A regional transmission utility wants its outdoor substations patrolled several times a day by an unmanned wheeled robot. Its inspectors now drive for hours to read gauges and look for hot joints. The robot follows mapped lanes of concrete and packed gravel, stops at set points, and takes daylight and thermal pictures of equipment from knee height to overhead. It works in rain, dust and sun, among staff on foot. It must turn within a lane without ploughing the gravel, and return by itself to docks that the utility already owns.

The utility buys by open tender at a fixed price, and tests each rating below at acceptance.

The maker builds machinery in small series. It machines, welds, prints, cuts and folds sheet, and assembles electronics; regular suppliers cast, forge, extrude, mould, form plastics, bend tube, cut gears, wind springs and coat.

| Need | Target or limit |
|---|---|
| Volume | 200 a year |
| Price aim, cameras included | €40,000 |
| Length | 950 mm |
| Height, cameras at any angle | 950 mm |
| Width, with every part in any position | 750 mm |
| Mass | 90 kg |
| Ground clearance | 90 mm |
| Speed; slope | 1 m/s; 15° |
| Run per charge | 5 h at 300 W mean, 36 V |
| View | all bearings, −25° to +80° |
| Pointing play | 0.3° |
| Later accessories | 0.5 kg on the front of each camera |
| Weather | IP55, 40 °C air in full sun |
| Obstacle ahead at full speed | stop before contact |
| Push on either end that stops it | 75 N |
| Dock | two rows of sprung shoes, each 10 mm, 32 mm apart, mean height 450 mm, reaching out 100 mm; they land within ±40 mm across and ±6 mm in height |

---

**What the lane asks of the wheels**

I size the drives for the full 90 kg. On a 15° slope, gravity takes 883 N × sin 15° = 229 N, and rolling on gravel about 5% of the load, 43 N. On wheels of 150 mm radius that is 272 × 0.15 / 4 = 10.2 N m each. A 200 W motor with a 30:1 planetary reducer gives 13 N m rated and 35 peak. At 420°/s it runs 1.1 m/s.

There is no suspension beyond the air in the tyres. Sprung arms would need room where the wheels swing, and they cost money. The price is that two diagonal wheels may carry everything for a moment, 441 N each. I use that load for steering and bearings.

**Turning without ploughing**

Skid steering is cheapest, but it scrapes all four tyres sideways at every turn. Steering only the front pair needs a wide arc. So all four wheels steer through ±90°: they can point round the robot's middle, or sideways.

The tyre's middle lies 55 mm outboard of its kingpin. A tyre that skids under 441 N at a friction of 0.8 puts 0.8 × 441 × 0.055 = 19 N m on the kingpin. An 80 W servo with a 50:1 reducer and a 24:40 gear pair gives 83:1, with 17 N m rated and 25 peak. Its brake holds 0.32 × 83 = 27 N m, so the wheels stay set in an emergency stop.

A sideways skid also bends the kingpin: 0.8 × 441 N × 331 mm, plus 441 N × 55 mm, is 141 N m at the lower bearing. In 42CrMo4, 30 mm across with a 16 mm bore, that is 58 MPa. A notch factor of 3 at the bearing's shoulder makes it 174, against a bending fatigue strength near 500 when quenched and tempered. Two 7006 angular-contact bearings stand back to back, which spreads their reactions more widely than face to face.

The wheel turns on a steel hub in two 6004 bearings, so the reducer carries no wheel load. The same skid puts about 3.1 kN on the outer one, against a static rating near 5 kN.

**A battery between four swinging tyres**

Five hours at 300 W take 1500 Wh. A 36 V, 50 Ah pack holds 1800 Wh and weighs 10.5 kg. A flat pack on the floor would have to lie above the axles, since each tyre sweeps a ball of 165 mm radius round its kingpin. Between the front and rear balls, 2 × (212.5 − 165) = 95 mm stay free. A pack 69 mm thick therefore stands across the robot in a well 75 mm wide, 120 mm above the ground. That puts its centre 305 mm up, about 60 lower than if it lay flat on the axle plates.

**Frame and skin at 200 a year**

A cast chassis would need large tooling, and one milled from solid would waste most of its block. I weld two 6061 axle plates, 30 mm square 6063 tubes and two end rails. The gearbox faces and kingpin seats are milled afterwards, so weld distortion doesn't reach the gears. A folded 5052 tray closes the underside. Picked shims fill the gap between its end walls and the rails.

An injection mould for a shell over 700 mm long can't be paid off at this volume and price. The shell is vacuum-formed from 3 mm ASA, with 3° of draft. Its tail leans out by 12° and would lock on the tool, so a folded aluminium panel closes that end and carries fans, lamps and charging contacts.

Rims are different: 800 a year justify a gravity die in A356, with only the tyre channel, hub face, bore and cap recess turned. Milling each from a billet would cost more every time.

**Pointing two cameras**

A mast would see over more, but it uses up the height limit and shakes the picture. A column of fixed height ends at 766 mm, with one camera pod on each side of a common tilt shaft. The pods nearly balance, so the added load is mainly the accessories. With their weight 50 mm ahead of the pod's face, that is 2 × 0.5 kg × 9.81 × 0.138 m = 1.4 N m. The drive gives 4 N m.

A belt drive would need a brake to hold the head. A single-start worm with a 4° lead has an estimated efficiency of 43%; under half, it holds the head alone at rest. Whether shaking on gravel lets it creep is to be tested; if it does, the servos need brakes. Its 0.03 mm of backlash on a 21 mm radius is 0.08°. Pan and tilt each have a set of the same bought type, in a milled bracket of one design. A spigot or dowels place the bracket, so nobody sets the mesh by hand.

Pan turns endlessly through a slip ring. A cable loop would be cheaper, but the robot would have to unwind between stops.

**Stopping before touching, and on touch**

From 1.1 m/s at half a g, braking takes 1.1² / 9.81 = 0.12 m, and an assumed 0.04 s of reaction adds 0.04 m. Down a 15° slope the same force leaves only 0.5 − 0.26 = 0.24 g, and the stop takes 0.26 + 0.04 = 0.30 m. No bumper this close to the tyres has that stroke. A laser scanner inside the front bumper therefore guards a field 500 mm ahead. The price is that the robot creeps sooner. Backward and inside that field it creeps at 0.05 m/s and relies on its bumpers. Nothing senses a touch on its sides, so the control locks out sideways travel, which no need asks for, and in turns on the spot it holds the corners to the same 0.05 m/s.

Both bumpers are bent 304 tube, hung from a rod and held out by springs. At the front, two 49 N springs act 33 mm below the pivot, so about 98 × 33 / 194 = 17 N on the lower rail moves it. The rear bumper reaches further out, where friction on the rail could wedge a plain hinge. Its rod also slides 5 mm in slots, against two 26 N springs.

**Cables, air and water**

Each wheel's 8 mm cable runs down the hollow kingpin. Above it hangs a free loop of over 550 mm, which full lock twists by about 165° a metre. Head wiring runs inside the pan shaft and column.

Losses and sun come to an estimated 145 W. Two fans move about 50 m³/h, which warms the air by 145 / (1.2 × 1005 × 0.0139) = 9 K. Lip seals, O-rings and foam tape close the joints. The filters unscrew from outside.

**Building and serving it**

The frame is welded and machined, then the lower body, tail panel and kingpins go in. The battery well, electronics and harness follow, then bumpers, wheels and battery. The head is built on its deck, and the deck goes on last, over the shell. Its three leads are plugged in before it is lowered. Then the stop circuit, whose button is on the deck, is proved with the wheels raised.

**Check against the brief**

- **Length:** met, 847 mm.
- **Height:** met, 766 mm level and 821 mm with a sun shield's corner uppermost.
- **Width:** met, 530 mm straight and 660 mm at the worst steering angle.
- **Mass:** estimated at 80 kg, to be weighed.
- **Clearance:** met, 106 mm under the wheel carriers.
- **Speed:** met, 1.1 m/s.
- **Slope:** met on even ground. With two wheels carrying all, each needs 20 N m, which only the peak rating gives.
- **Run:** met by capacity, 6 h at 300 W; to be tested in the cold.
- **View:** met on the lens axes, endless pan and −30° to +90°. Straight ahead, the robot's own nose meets these axes near −29°, and a wide picture shows it sooner.
- **Pointing play:** to be tested; the gear's nominal share is 0.08°.
- **Accessories:** met, 1.4 of 4 N m. The front caps' other threads are taken or out of reach, so each face has four blind M4 holes, 8 mm deep, on a 48 mm square. The wiper's blade passes the nearest at 5 mm.
- **IP55 and heat:** to be tested. The air inside reaches about 40 + 9 = 49 °C, while lithium-ion cells are commonly charged only up to 45 °C; charging in full sun has to be worked out with the pack's supplier.
- **Stop before contact:** to be tested; about 170 mm of the 500 on the level, and 300 down a 15° slope with the same braking force. Stops measured on that slope have to confirm the field. The scanner sees one plane only, so the front ultrasonic and ground sensors stop the robot too; trials with low and overhanging obstacles have to show whether they suffice.
- **Push:** to be tested; I expect up to 65 N, at the rear.
- **Dock:** to be tested. Strips of 110 × 28 mm take the shoes ±50 mm across, about 70 mm inside the rear bumper's outermost point. In height, strips of 24 mm would take only about ±6.3 mm, since the panel leans, and the tyres' sinking under load comes off that. At 1.5 bar a tyre needs 196 N / 0.15 = 1310 mm² on the ground. Its tread, curved to 150 and 56 mm, gives 2π × √(150 × 56) = 576 mm² for each millimetre, so it sinks about 2.3 mm. The strips therefore sit 3 mm high and take the full ±6 mm with anything from 0.5 to 5.6 mm of sinking, which is to be measured. The gap between them is 5 mm, and their block stays clear of the lamps and sounder.
- **Price:** the formed shell, die-cast rims, shared worm set and unsprung wheels serve it, but €40,000 isn't shown yet: parts, labour and tooling have to be costed.
- **Volume:** all tooling suits 200 a year.

Three weak spots remain. Nothing senses a touch on the robot's sides when it swings its corners round on the spot. The control holds such turns to creep speed; how hard a corner then pushes is to be measured. At rated torque the rear bumper's corner could press with 4 × 13 / 0.15 × 324 / 464 = 242 N, so a torque limit for such turns, or touch edges on the sides, must be added. A battery change means taking off head, deck and shell, because I gave up a hatch for fewer seals. And with the front wheels steered between about 42° and 64°, a front bumper pushed on after its switches have tripped meets the tyre before its buffer; a thicker front pad or a narrower lower rail must prevent that.

I hold back the release for series until the stops on the slope, the trials with low and overhanging obstacles and the corners' push have been measured, and both these changes are made.

design.py (build123d, millimetres) builds the pieces and their assembly, and ends with product, the parts list, where each made piece names the folder of its shop programs. Part 1 of 5:

FILE: design.py
"""Four-wheel-steered substation inspection robot with a pan-tilt camera head. +x is forward."""
from functools import cache
from math import acos, atan, atan2, cos, degrees, pi, radians, sin, tan

from build123d import *


# Axes
AXLE_X, AXLE_Z = 212.5, 150
TRACK = 440
KINGPIN_Y = 165
WHEEL_OFFSET = TRACK / 2 - KINGPIN_Y
STEER_RANGE = 90
PAN_X, TILT_Z, POD_Y = -146, 700, 110
TILT_RANGE, WIPER_RANGE = [-30, 90], [-45, 45]

# Shell
SHELL_TOP, SHELL_WALL, SHELL_ROUND = 546, 3, 10
CREASE_X, NOSE_X, TAIL_X = 10, 323, -394
CREASE_HALF, NOSE_HALF = 226, 211  # half widths at the shoulder
SHOULDER_WIDE, SHOULDER_HIGH = 50, 30
BONNET_SLOPE, SIDE_DRAFT = 18, 3
NOSE_DRAFT = 3  # the nose leans out to leave its mould
SHELL_HEM = 268
SHELL_EDGE = [(TAIL_X, 512, 0), (-368, 404, 6), (-128, 340, 20), (-80, 280, 20), (-10, SHELL_HEM, 20), (40, 276, 12), (82, 383, 22),
              (284, 383, 22), (293, 320, 8), (345, 320, 0)]  # x, z and corner radius of the trimmed edge
NOSE_NOTCH_HALF, NOSE_NOTCH_TOP, NOSE_NOTCH_ROUND = 156, 388, 6
NOSE_SCREW_Y, NOSE_SCREW_Z = 176, 362
RECESS_FRONT, RECESS_HALF, RECESS_FLOOR, RECESS_SLOPE, RECESS_ROUND = -46, 85, 528, 30, 4
HATCH_LENGTH, HATCH_WIDTH, HATCH_X = 300, 108, -234
TAIL_FOOT, TAIL_LEAN = (-363, 407), 12

# Wheel
TYRE_D, TYRE_WIDTH, TYRE_WALL, BEAD_D, BEAD_HALF = 300, 90, 7, 190, 37
TYRE_SHOULDER, TYRE_RIB, TYRE_RIB_R = (132, 41), (113, 42.5), 2
BEAD_GRIP = 2  # the bead is stretched onto its seat
TREAD_GROOVES, TREAD_DEPTH, TREAD_WIDTH = 30, 3, 4
RIM_D, RIM_HALF, RIM_WELL_R = 211, 42, 75
RIM_INSIDE = [(RIM_WELL_R, 2, 3), (77, 13, 2), (83, 16, 2), (84, 22, 2), (89, 25, 2), (90, 35, 2), (96, 38.5, 2), (98, RIM_HALF)]  # r, z and blend of the stepped dish
RIM_OUTSIDE = [(RIM_D / 2 - 1, RIM_HALF), (RIM_D / 2, RIM_HALF - 1), (RIM_D / 2, BEAD_HALF), (100, BEAD_HALF, 3), (BEAD_D / 2, 33, 3), (BEAD_D / 2, 22), (83, 8, 3)]
SPOKES, SPOKE_FACE, SPOKE_BACK = 5, 2, -9
WINDOW_APEX, WINDOW_R, WINDOW_ANGLE, WINDOW_ROUND = 34, 72, 27.5, 5.5
RIM_PAD, RIM_PAD_R, RIM_BOSS, RIM_RECESS_D, RIM_RECESS_FLOOR = -13, 28, 5, 47, -5
WHEEL_PCD, WHEEL_SPIGOT = 34, 22
RIM_BACK = [(89, -23, 3), (77, SPOKE_BACK, 3)]  # an even wall for the valve
VALVE_HOLE, VALVE_WALL, VALVE_SEAL_T = 8.3, 5.2, 1.5
CAP_FLOOR, CAP_FINGERS, CAP_SLOT, CAP_NOTCH = 6, 12, 3, 8
CAP_BARB, CAP_GROOVE_D, CAP_GROOVE = [(23.3, -4.6), (23.8, -3.2), (23.8, -2.8), (23.4, -2.1), (23.4, RIM_BOSS)], 48, (-4.2, -2.2)
CAP_FACE, CAP_BOSS_R, CAP_BOSS_HIGH = 9, 10, 1
HUB_CAP = [*CAP_BARB, (24.2, RIM_BOSS), (25, RIM_BOSS + 0.8), (25, 7), (22, CAP_FACE), (CAP_BOSS_R + CAP_BOSS_HIGH, CAP_FACE), (CAP_BOSS_R, CAP_FACE + CAP_BOSS_HIGH),
           (0, CAP_FACE + CAP_BOSS_HIGH), (0, CAP_FLOOR), (22.4, CAP_FLOOR), (22.4, CAP_BARB[0][1])]

# Bumpers, each seen as if it were the front one
TUBE_D, TUBE_BEND = 16, 24
TUBE_WALL = 2
FOOT_X, FOOT_T, FOOT_HALF, FOOT_Z = 322.5, 6, 114, 326
PIVOT_D, BUSH_D, BUSH_FLANGE = 8, 10, 1  # each bumper hangs from a rod along its foot's top edge
FRONT_PIVOT, REAR_PIVOT = (FOOT_X + FOOT_T / 2, 378), (FOOT_X + FOOT_T + PIVOT_D / 2, 395)
FRONT_SWING, REAR_SWING, REAR_SLIDE, GUIDE_SLOT = 5.2, 4.65, 5, BUSH_D + 0.3  # the rear rod also slides in slots
PIVOT_BLOCK_Y, PIVOT_BLOCK_T, PIVOT_BLOCK_Z, PIVOT_SCREW_Z = FOOT_HALF + 0.3 + BUSH_FLANGE, 12, 338, (345, 366)
PIVOT_BLOCK, GUIDE_BLOCK = (18, 386), (25, 404)  # depth and top
PIVOT_HALF = PIVOT_BLOCK_Y + PIVOT_BLOCK_T - 0.3
SPRING_D, SPRING_FITTED = 12, 17
FRONT_SPRING = dict(wire=1.5, active_coils=5.5, free_length=24)  # 49 N each as fitted
REAR_SPRING = dict(wire=1.2, active_coils=5, free_length=26)  # 26 N each as fitted
FRONT_PAD_T, REAR_PAD_T, BUMPER_PAD_HALF, BUMPER_PAD_Z = 2.5, 1.5, 24, (334, 358)
FRONT_BUMPER = dict(x=390, knee=48, end=(378, 108), low=184, high=266, stay_y=34, stay_knee=352, stay_z=338)
REAR_BUMPER = dict(x=441, knee=124, end=(380, 185), low=226, high=306, stay_y=100, stay_knee=410, stay_z=360)
GUARD_D, GUARD_Y, GUARD_BEND = 10, 60, 20
POST_D, POST_PITCH, POST_HALF = 10, 68, (REAR_BUMPER["high"] - REAR_BUMPER["low"] - TUBE_D) / 2
GUARD_PATH = [(FOOT_X + FOOT_T + GUARD_D / 2, 350), (FOOT_X + FOOT_T + GUARD_D / 2, 322), (350, 278), (328, 246)]

# Camera pods, along their own z from the tilt axis
POD_D, POD_BORE, POD_HALF, POD_CAP_D, POD_END = 86, 80, 73, 88, 88
SHIELD_R, SHIELD_T = 47, 1
SHIELD_EDGE = [(-100, 50), (-94, 26), (10, 6), (88, 6), (96, 30), (113, 50)]  # along the pod, above its axis
POD_SPIGOT_END, POD_SCREW_Z, POD_SIDE_SCREW, POD_GROOVE = 59, 68, -45, 62.5
GLASS_D, GLASS_T, LENS_ROOM, WIPER_DROP, WIPER_SCREW_Z = 46, 3, 81, 32, 7
ACCESSORY_SCREW = (24, 24)  # half sizes, outside the wiper's sweep
WIPER_BLADE, WIPER_BITE = (12, 54), 0.5
REAR_CAP_FLOOR, SLED_T, CAMERA_HALF, CAMERA_BACKS = -78, 3, 23, (-45, -28)
SLED_SCREWS, CAMERA_SCREWS = [(-10, -10), (10, -10)], (-20, 15)
BOSS_D, BOSS_FACE, BOSS_SCREW, TILT_STOP_R = 40, 51, 57, 15.5

# Column
DECK_Z, DECK_T, DECK_HALF = 536, 4, 84
BASE_D, BASE_TOP, TURNTABLE_D, NECK_Z = 128, 546, 126, 558
COLUMN_D, COLUMN_BORE, CAP_Z, COLUMN_TOP = 100, 94, 730, 766
NECK_TOP, COLUMN_SPIGOT, TOP_PLATE_Z, HEAD_BOARD_Z = 670, 8, 740, 752
PAN_BARREL_D, PAN_BEARING_Z, RETAINER_T, PAN_WHEEL_Z = 72, 501, 12, 471
BASE_PCD, RETAINER_PCD, PAN_SHAFT_PCD, SLIP_RING_PCD, SIDE_CAP_PCD = 96, 58, 37, 35, 45
TIE_ROD, TILT_POCKET, TILT_FLAT, TILT_BEARING_Y = (26, 28), (81, 38, 6.5), 42, 30
NECK_BORE, CLOCK_PIN, NECK_KEYWAY = 84, (0, 43), (3, 45)  # one keyway clocks the tilt housing to the turntable
TOP_PLATE_DOWELS, TOP_PLATE_SCREWS = [(-12, 30), (12, -30)], [(12, 30), (-12, -30)]
TILT_BEARING_GAP, WAVES, WAVE_BITE = 1, 5, 0.4  # a shim lies behind one tilt bearing and a wave spring behind the other
BASE_RING, SIDE_CAP_RING = (110, 2), (35, 1.5)  # O-rings, bore and cord
HEAD_BOARD_D, HEAD_BOARD_HOLES = 86, [(0, 36), (0, -36), (-37, 0)]
HEAD_PLUGS = {"right pod": (24, -15), "left pod": (24, -9.5), "trunk": (24, -4), "trunk power": (24, 2.5), "tilt servo": (24, 9.5), "tilt encoder": (24, 15.5)}
STOP_BUTTON, MAIN_SWITCH, PUSH_BUTTONS = (-338, -28), (-338, 28), [(-368, -28), (-368, 28)]

# Worm set of pan and tilt: the wheel on z, the worm along y
WORM_MODULE, WORM_TEETH, WORM_PITCH_D, WORM_BACKLASH, WORM_FACE = 0.7, 60, 10, 0.03, 8
WORM_LEAD, WORM_X = pi * WORM_MODULE, (WORM_MODULE * WORM_TEETH + WORM_PITCH_D) / 2
WORM_ANGLE = degrees(atan(WORM_MODULE / WORM_PITCH_D))
WORM_HALF, WORM_ROOT_FLAT, WORM_SHOULDER, WORM_SHIM = 9, 0.5, 17, 0.5
BRACKET_X, BRACKET_Y, BRACKET_HALF = (6, 36), (-46, 40), 18
BRACKET_SCREWS, SERVO_EAR, HANGER_Z, READ_HEAD_SCREWS = [(12, -26.5), (12, 26.5)], 14.5, 13, [(35, 2), (35, 12)]
BRACKET_ARC, BRACKET_DOWELS, READ_HEAD_Z = 48, [(18, -HANGER_Z), (18, HANGER_Z)], (-2, 15.5)
HOB_D, WHEEL_SCREW_Z, WHEEL_SCREW_ANGLE = 12.5, 13.5, -60
RETAINER_PILOT, CUP_WALL = 2, 2
SOCKET_AT, SOCKET_SIZE, SOCKET_EARS = (-19, -54), (44, 32, 32), [(-27, 0), (27, 0)]
LOOM_PORT, CAMERA_PORTS = (0, 24), [(-11, 9), (11, 9)]  # across and up the deck socket's rear face
SLIP_RING_LENGTH, SLIP_RING_LEAD = 35, (-39, 0)

# Frame and lower body
TUB_X, TUB_Y, TUB_Z, TUB_TOP, TUB_TAIL_TOP, THIN, THICK = 316, 206, 322, 396, 432, 2, 3
TAPE_WIDTH, TAPE, RIM_TAPE, TAPE_BITE, RIM_BITE, WELD_GAP = 12, 6, 8, 1.8, 2.3, 0.2
LEDGE_Z, LEDGE_END = TUB_TOP + RIM_TAPE - RIM_BITE, TAPE - TAPE_BITE - TUB_X
PLATE_X, PLATE_Y, PLATE_Z, PLATE_TOP = (100, 311), 201, TUB_Z + THIN, 334
RAIL_T, RAIL_HALF, RAIL_TOP, RAIL_SHIM, SENSOR_Z, SONAR_Y = 10, 156, 384, 1.5, 359, 140
SWITCH_Y, SWITCH_Z = 108, 345
RAIL_X = TUB_X - THIN - RAIL_SHIM - RAIL_T
BEAM, BEAM_WALL, BEAM_HALF, BEAM_Y, BRACE_X, BRACE_SCREWS = 30, 3, 168, 185, 55, (-135, -60, 60, 135)
BEAM_TOP = PLATE_TOP + BEAM
WELL_X, WELL_Y, WELL_Z, SEALANT = 37.5, 153, 120, 6
BATTERY, BATTERY_Z = (69, 300, 360), WELL_Z + THIN + 3
BULKHEAD_TOP = BATTERY_Z + BATTERY[2] + TAPE - TAPE_BITE
BULKHEAD_X, UNIT_Z, DRIVER_Y, DRIVER_EAR, CLAMP_SCREW = 73, 419, 125, 37, (53, 14)
LOOM_Y, SIGNAL_Z, POWER_Z, LOOM_HOLE = 178, 390, 425, 22  # the looms pass beside the battery, so that it lifts out
LOOM_HOLES = [(y, z) for y in (-LOOM_Y, LOOM_Y) for z in (SIGNAL_Z, POWER_Z)]
BOARD_SIZE, BOARD_HOLE, BOARD_T, BOARD_LIFT = (154, 96), (60, 35), 1.6, 9
CONTROL_PLUGS = {"right drivers": (71, 28), "battery": (71, 8), "front bumper": (71, -5), "scanner": (71, -17), "computer": (71, -32),
                 "left drivers": (-71, 28), "deck": (-70, -5), "supply": (-70, -31), "left tail": (-44, 42), "right tail": (47, 42),
                 "nose lamps": (-50, -42), "left sonar": (-38, -42), "rear bumper": (-24, -42), "inertial unit": (-8, -42),
                 "precharge": (10, -41), "contactor": (32, -42), "right sonar": (48, -42)}
ROUTER_DEPTH, ROUTER_PORTS = 26, [(18 * k, -19) for k in range(-2, 3)]
TRAY_X, TRAY_SIZE, TRAY_MOUNT, TRAY_Z = 200, (158, 144), (72, 62), PLATE_TOP + 10
COMPUTER_EARS = [(u, v) for u in (-35, 35) for v in (-62, 62)]
CONVERTER_AT, CONTACTOR_AT, FUSE_AT, IMU_AT, DIODE_AT = (15, -36), (0, 34), (50, 28), (-48, 0), (-45, 46)  # from the tray's middle
CONVERTER_EARS, SMALL_EARS, DIODE_EARS = [(-41, 0), (41, 0)], [(0, -26), (0, 26)], [(-18, 0), (18, 0)]
FLOOR_SCREWS = [(112, -120), (112, 120), (288, -185), (288, 185)]
END_SCREWS, END_UNIT_SCREWS, END_FACE = [(288, -25), (288, 25)], [(-22, 262), (22, 262)], 307
GLAND_AT, GLAND_D, GLAND_BORE, GLAND_LENGTH = (282, 0), 20, 15, 28  # M20 x 1.5: an M8 plug, 10 across, passes beside the other lead
SCANNER_LEADS, LEAD_GLAND_Y, LEAD_BRACKET_Y, END_CABLE_Z = {1: 5, -1: 4}, 3.5, 8, 275  # each side's diameter: network, and supply with field contact
BUMPER_SCREWS, BUMPER_SPRINGS, PLUNGER_TRAVEL = [(-80, SWITCH_Z), (80, SWITCH_Z)], [(-52, SWITCH_Z), (52, SWITCH_Z)], 6
PIVOT_SCREWS = [(s * (PIVOT_BLOCK_Y + PIVOT_BLOCK_T / 2), z) for s in (-1, 1) for z in PIVOT_SCREW_Z]
GROUND_SENSORS, GROUND_EAR = [(290, -154), (290, 154)], 19
GROUND_SCREWS = [(x, y + ear) for x, y in GROUND_SENSORS for ear in (-GROUND_EAR, GROUND_EAR)]
FAN_SIZE, FAN_T, FAN_HOLE, FAN_PITCH, FANS_AT = 92, 25, 88, 82.5, [(135, 62), (-135, 62)]  # 92 mm fans; across and up the tail panel
VENT_T, VENT_RIM, MAT_T, VENT_GASKET_Z, SLAT_PITCH, SLAT_GAP, SLAT_ANGLE = 9, 5, 5, (-0.5, 1), 8, 4.5, 40
INLET_VENT = dict(mat=(52, 47), round=30, slots=10, slot=72, screw=(50.5, 38))  # mat and screw: half sizes
OUTLET_VENT, OUTLET_LEDGE = dict(mat=(57, 67), round=37, slots=14, slot=92, screw=(50, 60)), 3
CONTACT_SIZE, CONTACT_ROWS, CONTACT_STUDS = (110, 28), (-13.5, 19.5), (-42, 42)  # the rows sit 3 high, since the tyres sink under load
CONTACT_BLOCK_AT, CONTACT_BLOCK, CONTACT_BLOCK_T, CONTACT_SCREW, CONTACT_WINDOW = (0, 46), (70, 34), 5, (62, 24), (52, 28.5)  # on the tail panel; half sizes
TERMINAL_POCKET, TERMINAL_HALF, LUG_T, LUG_REACH, LUG_HIGH = (-8, 17), 8, 0.8, 11, 14
TAIL_LAMPS, SOUNDER_AT, NOSE_LAMP_Y, NOSE_LAMP_Z, NOSE_LAMP_HOLE, SIGNAL_DEPTH = [(-58, 96), (58, 96)], (0, 96), 110, 422, 22.5, 26
NETWORK_JACK, LOOM_JACK = (12, 9, 14), (34, 8, 9)  # mouth and depth of an RJ45 and of a 22-way Micro-Fit socket
CHARGE_CORE, WEB_LEAD_Y = 3.6, 76  # a 2.5 mm2 core; thin leads run along the inside of each pedestal
CLIP_REACH, LEAD_CLIPS = 16, [(0, 500), (-70, 500)]
ARCH_SCREW = (268, 346)
TAIL_SCREWS = [(-45, 422), (45, 422)]
PEDESTAL_Y, PEDESTAL_TOP, PEDESTAL_FOOT, DECK_SCREW, SLEEVE_D = 83, RECESS_FLOOR - SHELL_WALL, (70, 96), (152, 66), 9
DECK_SCREWS = [(k * DECK_SCREW[0] - AXLE_X, s * DECK_SCREW[1]) for s in (1, -1) for k in (-1, 0, 1)]

# Steering gearbox, about the kingpin with +y outboard
GEAR_MODULE, GEAR_TEETH, PINION_TEETH, GEAR_BACKLASH, GEAR_Z = 1.5, 40, 24, 0.1, (361, 373)
PINION_AT = (0, -GEAR_MODULE * (GEAR_TEETH + PINION_TEETH) / 2)
KINGPIN_Z, KINGPIN_FLANGE, KINGPIN_SEAT, KINGPIN_TOP, KINGPIN_KEY_Z = 306, 320, 331, 403, 363.5  # 30 stand over the nut's seat, within a KM6 socket's reach
GEARBOX_HALF, GEARBOX_Y, GEARBOX_Z, LID_Z, LID_TOP = 36, (-76, 36), PLATE_TOP - 0.5, 381, 387
GEARBOX_SCREWS, LID_DOWELS, ENCODER_EARS = [(x, y) for x in (-29, 29) for y in (-69, 29)], [(-29, -32), (29, -32)], [(-29, 0), (29, 0)]
STEER_SERVO_PCD, STEER_STOP_R, CARRIER_WINDOW, ENCODER_SCREW_Z = 35, 33, 72, 13
STOP_PIN_HOLE, TILT_PIN_HOLE = 4.97, 2.97  # undersize reamers grip the m6 stop pins
SLIP_HOLE, DOWEL_POSITION = {3: 3.03, 4: 4.03, 5: 5.03}, 0.02  # oversize reamers let a piece slip over a pair of m6 dowels
CARRIER_SCREWS, CARRIER_DOWELS = [(-24, -12), (24, -12)], [(-33, -5.5), (33, -5.5)]

# Hub, along the axle with +z outboard of the kingpin
CARRIER_T, HUB_SPIGOT_D, HUB_PCD, DRIVE_SPIGOT_D, DRIVE_PLUG_Z = 24, 52, 70, 36, -95
DRIVE_MOTOR_D, DRIVE_SCREW_SINK = 80, 16
HUB_BEARINGS, HUB_SEAL_Z, HUB_FLANGE, SPACER_LENGTH = (-12, 14), 26, (34, WHEEL_OFFSET + RIM_PAD), 14
HUB_END, HUB_MOUTH_R = HUB_FLANGE[1] + 7, 8.5
HUB_PLUG_HEAD, HUB_PLUG_LENGTH, HUB_PLUG_WALL, HUB_PLUG_BITE = (10, 2), 12, 3, 0.5  # head: radius and height

# Standard parts
PITCH = {3: 0.5, 4: 0.7, 5: 0.8, 6: 1, 8: 1.25}
CLEAR = {3: 3.4, 4: 4.5, 5: 5.5, 6: 6.6, 8: 9}
REAM_ROOM = 1
FACE_GROOVE = {1.5: (2.1, 1.1), 2: (2.7, 1.5)}  # width and depth for an O-ring's cord
CLINCH_HOLE = {3: 4.2, 4: 5.4, 5: 6.4}  # self-clinching nuts and standoffs
RIVET_NUT_HOLE, PANEL_HOLE = 7, 22.3  # M5 blind rivet nut; IEC 60947-5-1 operator
KEY, KEY_LENGTH, KEY_SEAT = 6, 12, 3.5  # DIN 6885 A
LOW_KEY, LOW_KEY_SEAT = 4, 2.5  # DIN 6885-3, the low form, in the hollow pan and tilt shafts
GEAR_KEYWAY, WHEEL_KEYWAY, HUB_KEYWAY, PINION_KEYWAY = (6, 17.8), (6, 11.6), (4, 7.8), (3, 6.4)  # DIN 6885: width, reach from the axis


def outline(points, plane=Plane.XY):
    """A face through corners (u, v) or (u, v, radius)."""
    with BuildSketch() as shape:
        Polygon(*[p[:2] for p in points], align=None)
        for u, v, radius in (p for p in points if len(p) == 3 and p[2]):
            fillet(shape.vertices().sort_by_distance((u, v, 0))[0], radius)
    face = shape.face()
    return plane * (face if face.normal_at().Z > 0 else -face)


def section(points):
    """The half section (r, z) of a round piece."""
    return outline(points, Plane.XZ)


def polar(radius, angle):
    return radius * cos(radians(angle)), radius * sin(radians(angle))


def circle_of(pcd, count, start=0):
    return [polar(pcd / 2, start + 360 * k / count) for k in range(count)]


def corners(u, v, centre=(0, 0)):
    return [(centre[0] + a * u, centre[1] + b * v) for a in (-1, 1) for b in (-1, 1)]


def top(z):
    return Plane.XY.offset(z)


def drill(plane, spots, d, depth):
    """Holes into the plane's face; a negative depth goes along its normal."""
    with Locations(plane), Locations(*[(u, v, -depth / 2) for u, v in spots]):
        Cylinder(d / 2, abs(depth), mode=Mode.SUBTRACT)


def tap(plane, spots, m, depth):
    """Blind threads, drilled three pitches deeper."""
    drill(plane, spots, m, depth)
    drill(plane, spots, round(m - PITCH[m] + 0.01, 1), depth + 3 * PITCH[m] * depth / abs(depth))


def ream(plane, spots, d, depth):
    """Blind dowel holes, drilled a little deeper."""
    drill(plane, spots, d, depth)
    drill(plane, spots, d - 0.2, depth + REAM_ROOM * depth / abs(depth))


def radial(angle, radius):
    """The plane that touches a round piece at that angle; its v runs along z."""
    return Plane((*polar(radius, angle), 0), (*polar(1, angle + 90), 0), (*polar(1, angle), 0))


def disc(d, z0, z1, at=(0, 0), mode=Mode.ADD):
    with Locations((*at, (z0 + z1) / 2)):
        Cylinder(d / 2, abs(z1 - z0), mode=mode)


def block(x, y, z, mode=Mode.ADD):
    """A box between the limits x, y and z."""
    with Locations((sum(x) / 2, sum(y) / 2, sum(z) / 2)):
        Box(abs(x[1] - x[0]), abs(y[1] - y[0]), abs(z[1] - z[0]), mode=mode)


def both(half):
    return -half, half


def slab(x, y, z, radius, mode=Mode.ADD):
    """A block with its upright edges rounded."""
    extrude(outline([(x[0], y[0], radius), (x[1], y[0], radius), (x[1], y[1], radius), (x[0], y[1], radius)], top(z[0])), z[1] - z[0], mode=mode)


def strip(line, t, plane):
    """The section of a sheet that is folded along this centre line, with an inside radius of t."""
    points = [Vector(p) for p in line]
    ways = [(b - a).normalized() for a, b in zip(points, points[1:])]
    sides = {1: [], -1: []}
    for point, u, v in zip(points, ways[:1] + ways, ways + ways[-1:]):
        mitre, turn = Vector(-u.Y - v.Y, u.X + v.X) * (t / 2 / (1 + u.dot(v))), u.cross(v).Z
        for s, side in sides.items():
            corner = point + mitre * s
            side.append((corner.X, corner.Y, 0 if abs(turn) < 1e-9 else t if s * turn > 0 else 2 * t))
    return outline(sides[-1] + sides[1][::-1], plane)


def keyway(size, z):
    block((0, size[1]), both(size[0] / 2), z, Mode.SUBTRACT)


def keyseat(radius, z):
    with BuildSketch(radial(0, radius)) as seat:
        with Locations((0, z)):
            SlotOverall(KEY_LENGTH, KEY, rotation=90)
    return seat.sketch


def tooth_angle(module, teeth, backlash, r):
    """Half the angle that a 20 degree involute tooth takes up at that radius."""
    pitch = module * teeth / 2
    roll = acos(min(pitch * cos(radians(20)) / r, 1))
    return degrees((pi * module / 2 - backlash) / (2 * pitch) + tan(radians(20)) - radians(20) - tan(roll) + roll)


def toothed(module, teeth, backlash, z):
    """A spur gear's face, with a tooth on +x."""
    pitch = module * teeth / 2
    root, tip = pitch - 1.25 * module, pitch + module
    half = {r: tooth_angle(module, teeth, backlash, r) for r in (root, pitch, tip)}
    edges = []
    for k in range(teeth):
        middle = 360 * k / teeth
        rising, falling = ([polar(r, middle + s * half[r]) for r in half] for s in (-1, 1))
        edges += [Edge.make_three_point_arc(*rising), Edge.make_line(rising[2], falling[2]), Edge.make_three_point_arc(*falling[::-1]),
                  Edge.make_line(falling[0], polar(root, middle + 360 / teeth - half[root]))]
    return top(z) * Face(Wire(edges))


# ---------------------------------------------------------------- shell

TAIL_PLANE = Plane((TAIL_FOOT[0], 0, TAIL_FOOT[1]), (0, 1, 0), (cos(radians(TAIL_LEAN)), 0, sin(radians(TAIL_LEAN))))
TAIL_INSIDE, TAIL_OUTSIDE = TAIL_PLANE.offset(THIN / 2), Plane(TAIL_PLANE.origin, -TAIL_PLANE.x_dir, -TAIL_PLANE.z_dir).offset(THIN / 2)
FAN_STUDS = corners(FAN_PITCH / 2, FAN_PITCH / 2)
INLET_SCREWS, OUTLET_SCREWS = (corners(*size["screw"]) for size in (INLET_VENT, OUTLET_VENT))
BROW_Z = SHELL_TOP - SHELL_ROUND - (NOSE_X - SHELL_ROUND - CREASE_X) * tan(radians(BONNET_SLOPE))
NOSE_PLANE = Plane((NOSE_X - SHELL_ROUND, 0, BROW_Z), (0, 1, 0), (1, 0, tan(radians(NOSE_DRAFT)))).offset(SHELL_ROUND)
NOSE_LAMPS = [(y, NOSE_LAMP_Z - NOSE_PLANE.origin.Z) for y in both(NOSE_LAMP_Y)]


@cache
def shell_body(inset):
    """The faceted body, inset under the shell's outer face; it runs on past the trimmed edge."""
    crown = Vector(CREASE_X, CREASE_HALF - SHELL_ROUND - SHOULDER_WIDE, SHELL_TOP - SHELL_ROUND)
    shoulder = Vector(0, SHOULDER_WIDE, -SHOULDER_HIGH)
    run = NOSE_X - SHELL_ROUND - CREASE_X
    forward = Vector(run, NOSE_HALF - CREASE_HALF, -run * tan(radians(BONNET_SLOPE)))
    down = Vector(0, tan(radians(SIDE_DRAFT)), -1)
    facets = [(crown, forward.cross(Vector(0, 1, 0))), (crown + forward, Vector(1, 0, tan(radians(NOSE_DRAFT))))]
    for along in (Vector(1, 0, 0), forward):
        for point, normal in ((crown, along.cross(shoulder)), (crown + shoulder, along.cross(down))):
            facets += [(point, normal), (Vector(point.X, -point.Y, point.Z), Vector(normal.X, -normal.Y, normal.Z))]
    with BuildPart() as recess:
        with BuildSketch(top(RECESS_FLOOR + RECESS_ROUND)):
            with Locations((RECESS_FRONT, 0)):
                Rectangle(500, 2 * RECESS_HALF, align=(Align.MAX, Align.CENTER))
        extrude(amount=30, taper=-RECESS_SLOPE)
        offset(amount=RECESS_ROUND + inset, kind=Kind.ARC)
    with BuildPart() as body:
        block((TAIL_X - 30, 400), both(300), (SHELL_HEM - 30, crown.Z))
        for point, normal in facets:
            split(bisect_by=Plane(point, z_dir=normal), keep=Keep.BOTTOM)
        offset(amount=SHELL_ROUND - inset, kind=Kind.ARC)
        split(bisect_by=Plane.YZ.offset(TAIL_X - 25), keep=Keep.TOP)
        add(recess.part, mode=Mode.SUBTRACT)
        lip = [e for e in body.edges().filter_by(Plane.XY) if abs(e.center().Z - SHELL_TOP + inset) < 0.01 and abs(e.center().Y) < RECESS_HALF + 20 and TAIL_X < e.center().X < 0]
        if inset < 2 * RECESS_ROUND:
            fillet(lip, 2 * RECESS_ROUND - inset)
    return body.part


def make_shell():
    with BuildPart() as shell:
        add(shell_body(0))
        add(shell_body(SHELL_WALL), mode=Mode.SUBTRACT)
        extrude(outline([*SHELL_EDGE, (SHELL_EDGE[-1][0], 600), (TAIL_X, 600)], Plane.XZ), 300, both=True, mode=Mode.INTERSECT)
        with BuildSketch(Plane.YZ.offset(NOSE_X)):
            with Locations((0, NOSE_NOTCH_TOP)):
                RectangleRounded(2 * NOSE_NOTCH_HALF, 2 * (NOSE_NOTCH_TOP - SHELL_HEM), NOSE_NOTCH_ROUND, align=(Align.CENTER, Align.MAX))
        extrude(amount=20, both=True, mode=Mode.SUBTRACT)
        with BuildSketch(top(SHELL_TOP)):
            with Locations((HATCH_X, 0)):
                RectangleRounded(HATCH_LENGTH, HATCH_WIDTH, 8)
        extrude(amount=-30, mode=Mode.SUBTRACT)
        drill(top(SHELL_TOP), DECK_SCREWS, SLEEVE_D + 2, 30)
        drill(Plane.YZ.offset(NOSE_X + 20), [(y, NOSE_SCREW_Z) for y in both(NOSE_SCREW_Y)], SLEEVE_D + 2, 30)
        drill(NOSE_PLANE.offset(1), NOSE_LAMPS, NOSE_LAMP_HOLE, SHELL_WALL + 2)
    return shell.part


def make_tail_panel():
    """Closes the shell's tail, which leans too far out to be formed with it, and the overhang under it."""
    x, z = TAIL_FOOT
    lean = polar(150, 90 + TAIL_LEAN)
    opening = (shell_body(SHELL_WALL + TAPE - TAPE_BITE) & Face.make_rect(700, 500, TAIL_PLANE)).face()
    with BuildPart() as panel:
        extrude(strip([(-TUB_X - THIN / 2, TUB_TAIL_TOP), (-TUB_X - THIN / 2, z), (x, z), (x + lean[0], z + lean[1])], THIN, Plane.XZ), CREASE_HALF + 0.5, both=True)
        extrude(opening, 80, both=True, mode=Mode.INTERSECT)
        drill(Plane.YZ.offset(-TUB_X), TAIL_SCREWS, CLINCH_HOLE[5], THIN)
        with BuildSketch(TAIL_PLANE):
            with Locations(*FANS_AT):
                Circle(FAN_HOLE / 2)
                with Locations(*FAN_STUDS):  # the fan stays on its flush M4 studs when the vent comes off for a new mat
                    Circle(4 / 2)
                with Locations(*INLET_SCREWS):
                    Circle(CLINCH_HOLE[4] / 2)
            with Locations(CONTACT_BLOCK_AT):
                RectangleRounded(2 * CONTACT_WINDOW[0], 2 * CONTACT_WINDOW[1], 5)
                with Locations(*corners(*CONTACT_SCREW)):
                    Circle(CLINCH_HOLE[4] / 2)
            with Locations(*TAIL_LAMPS, SOUNDER_AT):
                Circle(PANEL_HOLE / 2)
        extrude(amount=THIN, both=True, mode=Mode.SUBTRACT)
    return panel.part


# ---------------------------------------------------------------- wheel

def make_tyre():
    shoulder_r, shoulder_w = TYRE_SHOULDER
    with BuildSketch(Plane.XZ) as carcass:
        with BuildLine():
            for inset in (0, TYRE_WALL):
                r, w = shoulder_r - inset / 2, shoulder_w - inset
                ThreePointArc((r, -w), (TYRE_D / 2 - inset, 0), (r, w))
                for s in (-1, 1):
                    ThreePointArc((r, s * w), (119, s * (TYRE_WIDTH / 2 - inset)), (RIM_D / 2 + 0.5, s * (BEAD_HALF - inset)))
            for s in (-1, 1):
                bead = [(RIM_D / 2 + 0.5, BEAD_HALF), RIM_OUTSIDE[3], *[(BEAD_D / 2 - BEAD_GRIP, BEAD_HALF - back) for back in (5, 11)], (RIM_D / 2 + 0.5, BEAD_HALF - TYRE_WALL)]
                Polyline(*[(r, s * z) for r, z, *_ in bead])
        make_face()
        with Locations(*[(TYRE_RIB[0], z) for z in both(TYRE_RIB[1])]):
            Circle(TYRE_RIB_R)
    with BuildSketch(Plane.XZ) as under_tread:
        with BuildLine():
            floor = ThreePointArc((TREAD_DEPTH + 6 - shoulder_r, -45), (TREAD_DEPTH - TYRE_D / 2, 0), (TREAD_DEPTH + 6 - shoulder_r, 45))
            Line(floor @ 0, floor @ 1)
        make_face()
    with BuildPart() as groove:
        with BuildSketch(Plane.YZ.offset(124)):
            with BuildLine():
                sweep_line = ThreePointArc((-11, 4), (4, 20), (9, 41.5))
            SlotArc(sweep_line, TREAD_WIDTH)
        extrude(amount=30)
        revolve(under_tread.sketch, Axis.Z, mode=Mode.SUBTRACT)
        mirror(about=Plane.XY)
    with BuildPart() as tyre:
        revolve(carcass.sketch, Axis.Z)
        with PolarLocations(0, TREAD_GROOVES, 180 / TREAD_GROOVES):
            add(groove.part, mode=Mode.SUBTRACT)
    return tyre.part


def rim_windows():
    """The five openings that leave a star of spokes, one of them along +y."""
    with BuildSketch() as window:
        with BuildLine():
            Polyline(polar(WINDOW_R, -WINDOW_ANGLE), (WINDOW_APEX, 0), polar(WINDOW_R, WINDOW_ANGLE))
            ThreePointArc(polar(WINDOW_R, WINDOW_ANGLE), (WINDOW_R, 0), polar(WINDOW_R, -WINDOW_ANGLE))
        make_face()
        fillet(window.vertices().sort_by(Axis.X)[0], 3 * WINDOW_ROUND)
        fillet(window.vertices().group_by(Axis.X)[-1], WINDOW_ROUND)
    with BuildPart() as core:
        extrude(top(SPOKE_FACE + 5) * window.sketch, 22, dir=(0, 0, -1), taper=3)
    return [core.part.rotate(Axis.Z, 360 * k / SPOKES - 90) for k in range(SPOKES)]


RIM_BARREL = RIM_INSIDE + RIM_OUTSIDE
RIM = [(WHEEL_SPIGOT / 2 + 0.5, RIM_PAD), (WHEEL_SPIGOT / 2, RIM_PAD + 0.5), (WHEEL_SPIGOT / 2, RIM_RECESS_FLOOR), (RIM_RECESS_D / 2, RIM_RECESS_FLOOR),
       (RIM_RECESS_D / 2, RIM_BOSS), (29, RIM_BOSS, 3), (33, SPOKE_FACE, 3), *RIM_BARREL, *[(r, -z, *blend) for r, z, *blend in RIM_BARREL[:4:-1]],
       *RIM_BACK, (33, SPOKE_BACK, 3), (RIM_PAD_R, RIM_PAD)]
WELL_EDGE, WELL_FOOT = (Vector(0, -r, -z) for r, z, *_ in RIM_OUTSIDE[-2:])
VALVE_SEAT = Plane((WELL_EDGE + WELL_FOOT) / 2, (1, 0, 0), (WELL_EDGE - WELL_FOOT).cross(Vector(1, 0, 0)))  # on the inboard slope, facing the air


def make_rim():
    with BuildPart() as rim:
        revolve(section(RIM), Axis.Z)
        add(rim_windows(), mode=Mode.SUBTRACT)
        drill(top(RIM_RECESS_FLOOR), circle_of(WHEEL_PCD, SPOKES, 90), CLEAR[6], 10)
        disc(CAP_GROOVE_D, *CAP_GROOVE, mode=Mode.SUBTRACT)
        drill(VALVE_SEAT.offset(1), [(0, 0)], VALVE_HOLE, 8)
    return rim.part


def make_hub_cap():
    with BuildPart() as cap:
        revolve(section(HUB_CAP), Axis.Z)
        with Locations((0, 0, RIM_BOSS)), PolarLocations(RIM_RECESS_D / 2, CAP_FINGERS):
            Box(5, CAP_SLOT, 12, align=(Align.CENTER, Align.CENTER, Align.MAX), mode=Mode.SUBTRACT)
        block(both(CAP_NOTCH / 2), (-26, -20), (RIM_RECESS_FLOOR, CAP_FLOOR), Mode.SUBTRACT)
    return cap.part


# ---------------------------------------------------------------- bumpers

def bow_path(b):
    """Half of a bumper's loop: out along the upper rail, down and back along the lower one."""
    half = (b["high"] - b["low"]) / 2
    rail = [(b["x"], 0), (b["x"], b["knee"]), b["end"]]
    return [(x, y, half) for x, y in rail] + [(x, y, -half) for x, y in rail[::-1]]


def stay_path(b):
    knee, rail = Vector(b["stay_knee"], 0, b["stay_z"]), Vector(b["x"], 0, b["high"])
    return [(FOOT_X, 0, b["stay_z"]), tuple(knee), tuple(rail + (knee - rail).normalized() * TUBE_D / 4)]


def bent(points, d, wall, radius):
    with BuildPart() as tube:
        with BuildLine() as path:
            FilletPolyline(*points, radius=radius)
        with BuildSketch(Plane(points[0], z_dir=Vector(points[1]) - Vector(points[0]))):
            Circle(d / 2)
            if wall:
                Circle(d / 2 - wall, mode=Mode.SUBTRACT)
        sweep(path=path.wire())
    return tube.part


def stay(b):
    with BuildPart() as tube:
        add(bent(stay_path(b), TUBE_D, TUBE_WALL, TUBE_BEND))
        drill(Plane.XZ.offset(TUBE_D), [(b["x"], b["high"])], TUBE_D, 2 * TUBE_D)  # coped to the rail
    return tube.part


def make_front_bow():
    return bent(bow_path(FRONT_BUMPER), TUBE_D, TUBE_WALL, TUBE_BEND)


def make_rear_bow():
    return bent(bow_path(REAR_BUMPER), TUBE_D, TUBE_WALL, TUBE_BEND)


def make_front_stay():
    return stay(FRONT_BUMPER)


def make_rear_stay():
    return stay(REAR_BUMPER)


def make_scanner_guard():
    return bent([(x, 0, z) for x, z in GUARD_PATH], GUARD_D, 0, GUARD_BEND)


def make_right_shield():
    """Lies along z like its pod, with +y up."""
    with BuildPart() as form:
        Cylinder(SHIELD_R, 300, rotation=(0, 0, -90))
        extrude(outline([(y, z) for z, y in SHIELD_EDGE], Plane.YZ), 60, both=True, mode=Mode.INTERSECT)
        extrude(outline([(0, -32), (23, -20, 6), (23, 20, 6), (0, 32)], Plane.YZ), 60, mode=Mode.SUBTRACT)  # clears the pod's boss
    with BuildPart() as shield:
        thicken(form.faces().filter_by(GeomType.CYLINDER)[0], SHIELD_T)
        drill(radial(90, SHIELD_R + SHIELD_T), [(0, z) for z in both(POD_SCREW_Z)], CLEAR[3], 3)
    return shield.part


def make_left_shield():
    with BuildPart() as shield:
        add(make_right_shield())
        mirror(about=Plane.YZ, mode=Mode.REPLACE)
    return shield.part


def bumper_foot(b, head, screw_hole):
    """Two springs hold it out against the shoulder screws' heads"""
    with BuildPart() as foot:
        slab(both(FOOT_HALF), (FOOT_Z, head), (0, FOOT_T), 1)
        drill(top(FOOT_T), BUMPER_SCREWS, screw_hole, FOOT_T)
        drill(top(FOOT_T), [(y, b["stay_z"]) for y in both(b["stay_y"])], TUBE_D + 0.2, FOOT_T)
    return foot.part


def make_front_foot():
    """15 to 45 N on a rail swing it onto its switches."""
    return bumper_foot(FRONT_BUMPER, FRONT_PIVOT[1] - PIVOT_D / 2, 9.5)


def make_rear_foot():
    """25 N on the upper rail swing it onto its switches; if the rail sticks to what it meets, 65 N push it straight in."""
    return bumper_foot(REAR_BUMPER, REAR_PIVOT[1] + PIVOT_D / 2 + 2, 10.5)


def bar(d, half):
    with BuildPart() as piece:
        with BuildSketch(Plane.YZ):
            Circle(d / 2)
        extrude(amount=half, both=True)
    return piece.part


def make_rear_post():
    return bar(POST_D, POST_HALF)


def make_pivot_rod():
    return bar(PIVOT_D, PIVOT_HALF)


def hanger(depth, head):
    with BuildPart() as lug:
        block((TUB_X, TUB_X + depth), both(PIVOT_BLOCK_T / 2), (PIVOT_BLOCK_Z, head))
        drill(Plane.YZ.offset(TUB_X + depth), [(0, z) for z in PIVOT_SCREW_Z], CLEAR[5], depth)
    return lug.part


def make_pivot_block():
    with BuildPart() as lug:
        add(hanger(*PIVOT_BLOCK))
        drill(Plane.XZ.offset(PIVOT_BLOCK_T / 2), [FRONT_PIVOT], BUSH_D, PIVOT_BLOCK_T)
    return lug.part


def make_guide_block():
    """The rear rod's bush runs in its slot, so that friction on a rail can't wedge the bumper."""
    x, z = REAR_PIVOT
    with BuildPart() as lug:
        add(hanger(*GUIDE_BLOCK))
        with BuildSketch(Plane.XZ):
            with Locations((x - REAR_SLIDE / 2, z)):
                SlotOverall(REAR_SLIDE + BUSH_D + 0.1, GUIDE_SLOT)
        extrude(amount=PIVOT_BLOCK_T, both=True, mode=Mode.SUBTRACT)
    return lug.part


def make_front_spring():
    return ring(SPRING_D, SPRING_D - 2 * FRONT_SPRING["wire"], SPRING_FITTED)


def make_rear_spring():
    return ring(SPRING_D, SPRING_D - 2 * REAR_SPRING["wire"], SPRING_FITTED)


def bumper_pad(t):
    """The buffer that the foot lands on, 1 mm or more before its switches would bottom"""
    with BuildPart() as pad:
        slab(both(BUMPER_PAD_HALF), BUMPER_PAD_Z, (0, t), 4)
    return pad.part


def make_front_pad():
    return bumper_pad(FRONT_PAD_T)


def make_rear_pad():
    return bumper_pad(REAR_PAD_T)


# ---------------------------------------------------------------- frame and lower body

def gearbox_seat(s):
    """The limits in x and y of the face that a steering housing stands on."""
    return (AXLE_X - GEARBOX_HALF - 2, AXLE_X + GEARBOX_HALF + 2), (s * (KINGPIN_Y + GEARBOX_Y[0] - 2), s * (PLATE_Y + 10))


def make_axle_plate():
    """The housings' faces and the kingpins' seats are cut when the frame has been welded."""
    t = PLATE_TOP - PLATE_Z
    with BuildPart() as plate:
        slab(PLATE_X, both(PLATE_Y), (PLATE_Z, PLATE_TOP), 8)
        slab((TRAY_X - 58, TRAY_X + 58), both(68), (PLATE_Z, PLATE_TOP), 16, Mode.SUBTRACT)
        for s in (-1, 1):
            kingpin = (AXLE_X, s * KINGPIN_Y)
            slab(*gearbox_seat(s), (GEARBOX_Z, PLATE_TOP), 9, Mode.SUBTRACT)
            drill(top(PLATE_TOP), [kingpin], 55, PLATE_TOP - KINGPIN_SEAT)  # the lower 7006 pilots the housing
            drill(top(PLATE_TOP), [kingpin], 47, t)  # lip seal 35 x 47 x 7
            drill(top(PLATE_TOP), [(AXLE_X + x, s * (KINGPIN_Y + y)) for x, y in GEARBOX_SCREWS], 5, t)
            with BuildSketch(top(PLATE_Z)):
                with BuildLine():
                    travel = CenterArc(kingpin, STEER_STOP_R, -s * 90 - STEER_RANGE - 3, 2 * STEER_RANGE + 6)
                SlotArc(travel, 7)
            extrude(amount=5, mode=Mode.SUBTRACT)
        drill(top(PLATE_TOP), FLOOR_SCREWS + END_SCREWS + corners(*PEDESTAL_FOOT, (AXLE_X, 0)), 5, t)
        drill(top(PLATE_TOP), corners(*TRAY_MOUNT, (TRAY_X, 0)) + GROUND_SCREWS, 4, t)
        drill(top(PLATE_TOP), GROUND_SENSORS, 9, t)
        drill(top(PLATE_TOP), [GLAND_AT], GLAND_D, t)  # M20 x 1.5
    return plate.part


def make_end_rail():
    with BuildPart() as rail:
        block(both(RAIL_HALF), (PLATE_TOP, RAIL_TOP), (0, RAIL_T))
        drill(top(RAIL_T), BUMPER_SCREWS, 6, RAIL_T)
        drill(top(RAIL_T), PIVOT_SCREWS, 5, RAIL_T)
        drill(top(FOOT_X - RAIL_X), BUMPER_SPRINGS, SPRING_D + 1, SPRING_FITTED)
        drill(top(RAIL_T), [(y, SWITCH_Z) for y in both(SWITCH_Y)], 8, RAIL_T)
        drill(top(RAIL_T), [(y, SENSOR_Z) for y in both(SONAR_Y)], 18, RAIL_T)  # M18 x 1 sensors
    return rail.part


END_WALL_HOLES = [(BUMPER_SCREWS, 10), (PIVOT_SCREWS, 6.5), (BUMPER_SPRINGS, SPRING_D + 3), ([(y, SWITCH_Z) for y in both(SWITCH_Y)], 10),
                  ([(y, SENSOR_Z) for y in both(SONAR_Y)], 19.5)]


def make_rail_shim():
    """Picked from sheet of 0.5 to 2.5 to fill the gap between the welded frame and the lower body's end wall."""
    with BuildPart() as shim:
        slab(both(RAIL_HALF), (PLATE_TOP, RAIL_TOP), (0, RAIL_SHIM), 3)
        for spots, d in END_WALL_HOLES:
            drill(top(RAIL_SHIM), spots, d, RAIL_SHIM)
    return shim.part


def box_tube(half):
    with BuildPart() as tube:
        with BuildSketch(Plane.YZ):
            Rectangle(BEAM, BEAM)
            Rectangle(BEAM - 2 * BEAM_WALL, BEAM - 2 * BEAM_WALL, mode=Mode.SUBTRACT)
        extrude(amount=half, both=True)
    return tube.part


def make_side_beam():
    return box_tube(BEAM_HALF)


def make_cross_brace():
    with BuildPart() as brace:
        add(box_tube(BEAM_Y - BEAM / 2))
        drill(top(BEAM / 2), [(u, 0) for u in BRACE_SCREWS], RIVET_NUT_HOLE, BEAM_WALL)
    return brace.part

def make_lower_body():
    x, y, z, fold = TUB_X - THIN / 2, TUB_Y - THIN / 2, TUB_Z + THIN / 2, 2 * THIN
    floor = (TUB_Z, PLATE_Z)
    with BuildPart() as tub:
        extrude(strip([(-y, TUB_TOP), (-y, z), (y, z), (y, TUB_TOP)], THIN, Plane.YZ), TUB_X - fold, both=True)
        extrude(strip([(-x, TUB_TAIL_TOP), (-x, z), (x, z), (x, TUB_TOP)], THIN, Plane.XZ), TUB_Y - fold, both=True)
        for s, end_top in ((1, TUB_TOP), (-1, TUB_TAIL_TOP)):
            block(both(TUB_X - THIN - WELD_GAP), (s * (TUB_Y - THIN), s * TUB_Y), (TUB_Z + fold, TUB_TOP))
            block((s * (TUB_X - THIN), s * TUB_X), both(TUB_Y - THIN - WELD_GAP), (TUB_Z + fold, end_top))
        slab(both(WELL_X + 1), both(WELL_Y + 1), floor, 2, Mode.SUBTRACT)
        for e in (-1, 1):
            for s in (-1, 1):
                slab((e * AXLE_X - 39, e * AXLE_X + 39), (s * (KINGPIN_Y - 39), s * (KINGPIN_Y + 25)), floor, 18, Mode.SUBTRACT)
            drill(top(PLATE_Z), [(e * u, v) for u, v in FLOOR_SCREWS + END_SCREWS], 6, THIN)
            for spots, d in END_WALL_HOLES:
                drill(Plane.YZ.offset(e * TUB_X), spots, d, e * THIN)
            drill(Plane.XZ.offset(e * TUB_Y), [ARCH_SCREW], CLEAR[4], e * THIN)
        drill(top(PLATE_Z), GROUND_SENSORS, 10, THIN)
        drill(top(PLATE_Z), GROUND_SCREWS, 5, THIN)
        drill(top(PLATE_Z), [GLAND_AT], GLAND_D + 0.6, THIN)
        half_x, half_y, radius = (size - OUTLET_LEDGE for size in (*OUTLET_VENT["mat"], OUTLET_VENT["round"]))
        slab((TRAY_X - half_x, TRAY_X + half_x), both(half_y), floor, radius, Mode.SUBTRACT)  # the cooling air leaves under the computer
        drill(top(PLATE_Z), [(TRAY_X + u, v) for u, v in OUTLET_SCREWS], CLINCH_HOLE[4], THIN)
        drill(Plane.YZ.offset(TUB_X), [(v, NOSE_SCREW_Z) for v in both(NOSE_SCREW_Y)], CLINCH_HOLE[5], THIN)
        drill(Plane.YZ.offset(-TUB_X), TAIL_SCREWS, 6, -THIN)
    return tub.part


def make_shell_ledge():
    """Bonded into the shell, it presses a foam tape onto the lower body's rim."""
    wall = (shell_body(SHELL_WALL + 0.1) & Face.make_rect(1000, 600, top(LEDGE_Z + SHELL_WALL))).face()
    with BuildPart() as ledge:
        extrude(wall, SHELL_WALL, dir=(0, 0, -1))
        block((TAIL_X - 50, LEDGE_END), both(300), (LEDGE_Z, SHELL_TOP), Mode.SUBTRACT)
        slab((TAIL_X, TUB_X - 9), both(TUB_Y - 9), (LEDGE_Z, SHELL_TOP), 5, Mode.SUBTRACT)
    return ledge.part


def make_well_half():
    x, y, z, fold = WELL_X - THIN / 2, WELL_Y - THIN / 2, WELL_Z + THIN / 2, 2 * THIN
    with BuildPart() as half:
        extrude(strip([(0, z), (x, z), (x, BEAM_TOP + THIN / 2), (BRACE_X + 13, BEAM_TOP + THIN / 2)], THIN, Plane.XZ), WELL_Y - fold, both=True)
        extrude(strip([(0, -y), (x, -y), (x, y), (0, y)], THIN, top(WELL_Z + fold)), BEAM_TOP - WELL_Z - fold - THIN)
        block((0, WELL_X - fold), both(WELL_Y - THIN - WELD_GAP), (WELL_Z, WELL_Z + THIN))
        for s in (-1, 1):
            block((0, WELL_X - fold), (s * (WELL_Y - THIN), s * WELL_Y), (WELL_Z + THIN + WELD_GAP, WELL_Z + fold))
        drill(top(BEAM_TOP + THIN), [(BRACE_X, v) for v in BRACE_SCREWS], 9, THIN)
    return half.part


def make_battery_mat():
    with BuildPart() as mat:
        slab(both(30), both(145), (0, BATTERY_Z - WELL_Z - THIN), 5)
    return mat.part


def make_clamp_pad():
    with BuildPart() as pad:
        slab(both(30), both(22), (-TAPE, 0), 5)
    return pad.part


def make_battery_clamp():
    with BuildPart() as clamp:
        slab(both(64), both(25), (0, THICK), 5)
        drill(top(THICK), corners(*CLAMP_SCREW), 5, THICK)
    return clamp.part


DRIVER_SCREWS, BOARD_SCREWS = corners(DRIVER_Y, DRIVER_EAR, (0, UNIT_Z)), corners(*BOARD_HOLE, (0, UNIT_Z))


def make_driver_plate():
    x, foot, head = BULKHEAD_X - THICK / 2, BEAM_TOP + THIN + THICK / 2, BULKHEAD_TOP - THICK / 2
    side = [(LOOM_Y + 17, BEAM_TOP), (LOOM_Y + 17, 465, 6), (25, 465, 6), (25, BULKHEAD_TOP + 1)]
    with BuildPart() as plate:
        extrude(strip([(43, foot), (x, foot), (x, head), (43, head)], THICK, Plane.XZ), TUB_Y, both=True)
        extrude(outline(side + [(-p[0], *p[1:]) for p in side[::-1]], Plane.YZ), 80, mode=Mode.INTERSECT)
        drill(top(foot + THICK / 2), [(BRACE_X, v) for v in BRACE_SCREWS], 6, THICK)
        drill(top(BULKHEAD_TOP), corners(*CLAMP_SCREW)[2:], CLINCH_HOLE[4], THICK)
        drill(Plane.YZ.offset(BULKHEAD_X), DRIVER_SCREWS, CLINCH_HOLE[4], THICK)
        drill(Plane.YZ.offset(BULKHEAD_X), BOARD_SCREWS, CLINCH_HOLE[3], THICK)
        drill(Plane.YZ.offset(BULKHEAD_X), LOOM_HOLES, LOOM_HOLE, THICK)
    return plate.part


POWER_UNITS = [(CONVERTER_AT, CONVERTER_EARS), (CONTACTOR_AT, SMALL_EARS), (FUSE_AT, SMALL_EARS), (IMU_AT, SMALL_EARS), (DIODE_AT, DIODE_EARS)]
POWER_SCREWS = [(x + u, y + v) for (x, y), ears in POWER_UNITS for u, v in ears]


def tray(screws):
    with BuildPart() as plate:
        slab(both(TRAY_SIZE[0] / 2), both(TRAY_SIZE[1] / 2), (-THICK, 0), 8)
        drill(top(0), corners(*TRAY_MOUNT), CLEAR[4], THICK)
        drill(top(0), screws, CLINCH_HOLE[4], THICK)
    return plate.part


def make_computer_tray():
    return tray(COMPUTER_EARS)


def make_power_tray():
    return tray(POWER_SCREWS)


def make_pedestal_side():
    y, foot, head = PEDESTAL_Y - THICK / 2, PLATE_TOP + THICK / 2, PEDESTAL_TOP - THICK / 2
    side = [(48, 356, 5), (48, PLATE_TOP - 1), (84, PLATE_TOP - 1), (84, 425, 20), (164, 508, 5), (164, PEDESTAL_TOP + 1)]
    with BuildPart() as pedestal:
        extrude(strip([(PEDESTAL_FOOT[1] + 10, foot), (y, foot), (y, head), (DECK_SCREW[1] - 11, head)], THICK, Plane.YZ), 170, both=True)
        extrude(outline(side + [(-p[0], *p[1:]) for p in side[::-1]], Plane.XZ), -120, mode=Mode.INTERSECT)
        extrude(outline([(-52, 395, 14), (52, 395, 14), (70, 490, 14), (-70, 490, 14)], Plane.XZ), -120, mode=Mode.SUBTRACT)
        drill(top(PLATE_TOP + THICK), [(u, PEDESTAL_FOOT[1]) for u in both(PEDESTAL_FOOT[0])], 6, THICK)
        drill(Plane.XZ.offset(-PEDESTAL_Y), LEAD_CLIPS, CLEAR[4], -THICK)
        drill(top(PEDESTAL_TOP), [(k * DECK_SCREW[0], DECK_SCREW[1]) for k in (-1, 0, 1)], CLINCH_HOLE[5], THICK)
    return pedestal.part


LEAD_HOLES = [(y, END_CABLE_Z) for y in both(LEAD_BRACKET_Y)]


def make_end_bracket():
    x, z = END_FACE - THICK / 2, TUB_Z - THICK / 2
    with BuildPart() as bracket:
        extrude(strip([(278, z), (x, z), (x, 250)], THICK, Plane.XZ), 34, both=True)
        slab((GLAND_AT[0] - 20, GLAND_AT[0] + 14), both(14.5), (TUB_Z - THICK, TUB_Z), 6, Mode.SUBTRACT)
        drill(top(TUB_Z), END_SCREWS, CLEAR[5], THICK)
        drill(Plane.YZ.offset(END_FACE), LEAD_HOLES, GROMMET_HOLE, THICK)
        drill(Plane.YZ.offset(END_FACE), END_UNIT_SCREWS, CLEAR[4], THICK)
    return bracket.part


def make_contact_block():
    """Carries the contacts clear of the tail panel. Each lug lies in a window, on the copper itself, so that no plastic is in the live joint."""
    z = (0, CONTACT_BLOCK_T)
    with BuildPart() as carrier:
        slab(*map(both, CONTACT_BLOCK), z, 6)
        for v in CONTACT_ROWS:
            slab(TERMINAL_POCKET, (v - TERMINAL_HALF, v + TERMINAL_HALF), z, 6, Mode.SUBTRACT)
            drill(top(CONTACT_BLOCK_T), [(u, v) for u in CONTACT_STUDS], CLEAR[5], CONTACT_BLOCK_T)
        drill(top(CONTACT_BLOCK_T), corners(*CONTACT_SCREW), CLEAR[4], CONTACT_BLOCK_T)
    return carrier.part


STUD_HOLES = [(u, 0) for u in (0, *CONTACT_STUDS)]


def make_charging_contact():
    """Three flush-head studs leave its face smooth; the middle one is the terminal."""
    with BuildPart() as contact:
        slab(both(CONTACT_SIZE[0] / 2), both(CONTACT_SIZE[1] / 2), (0, THICK), 3)
        drill(top(THICK), STUD_HOLES, 5, THICK)
    return contact.part
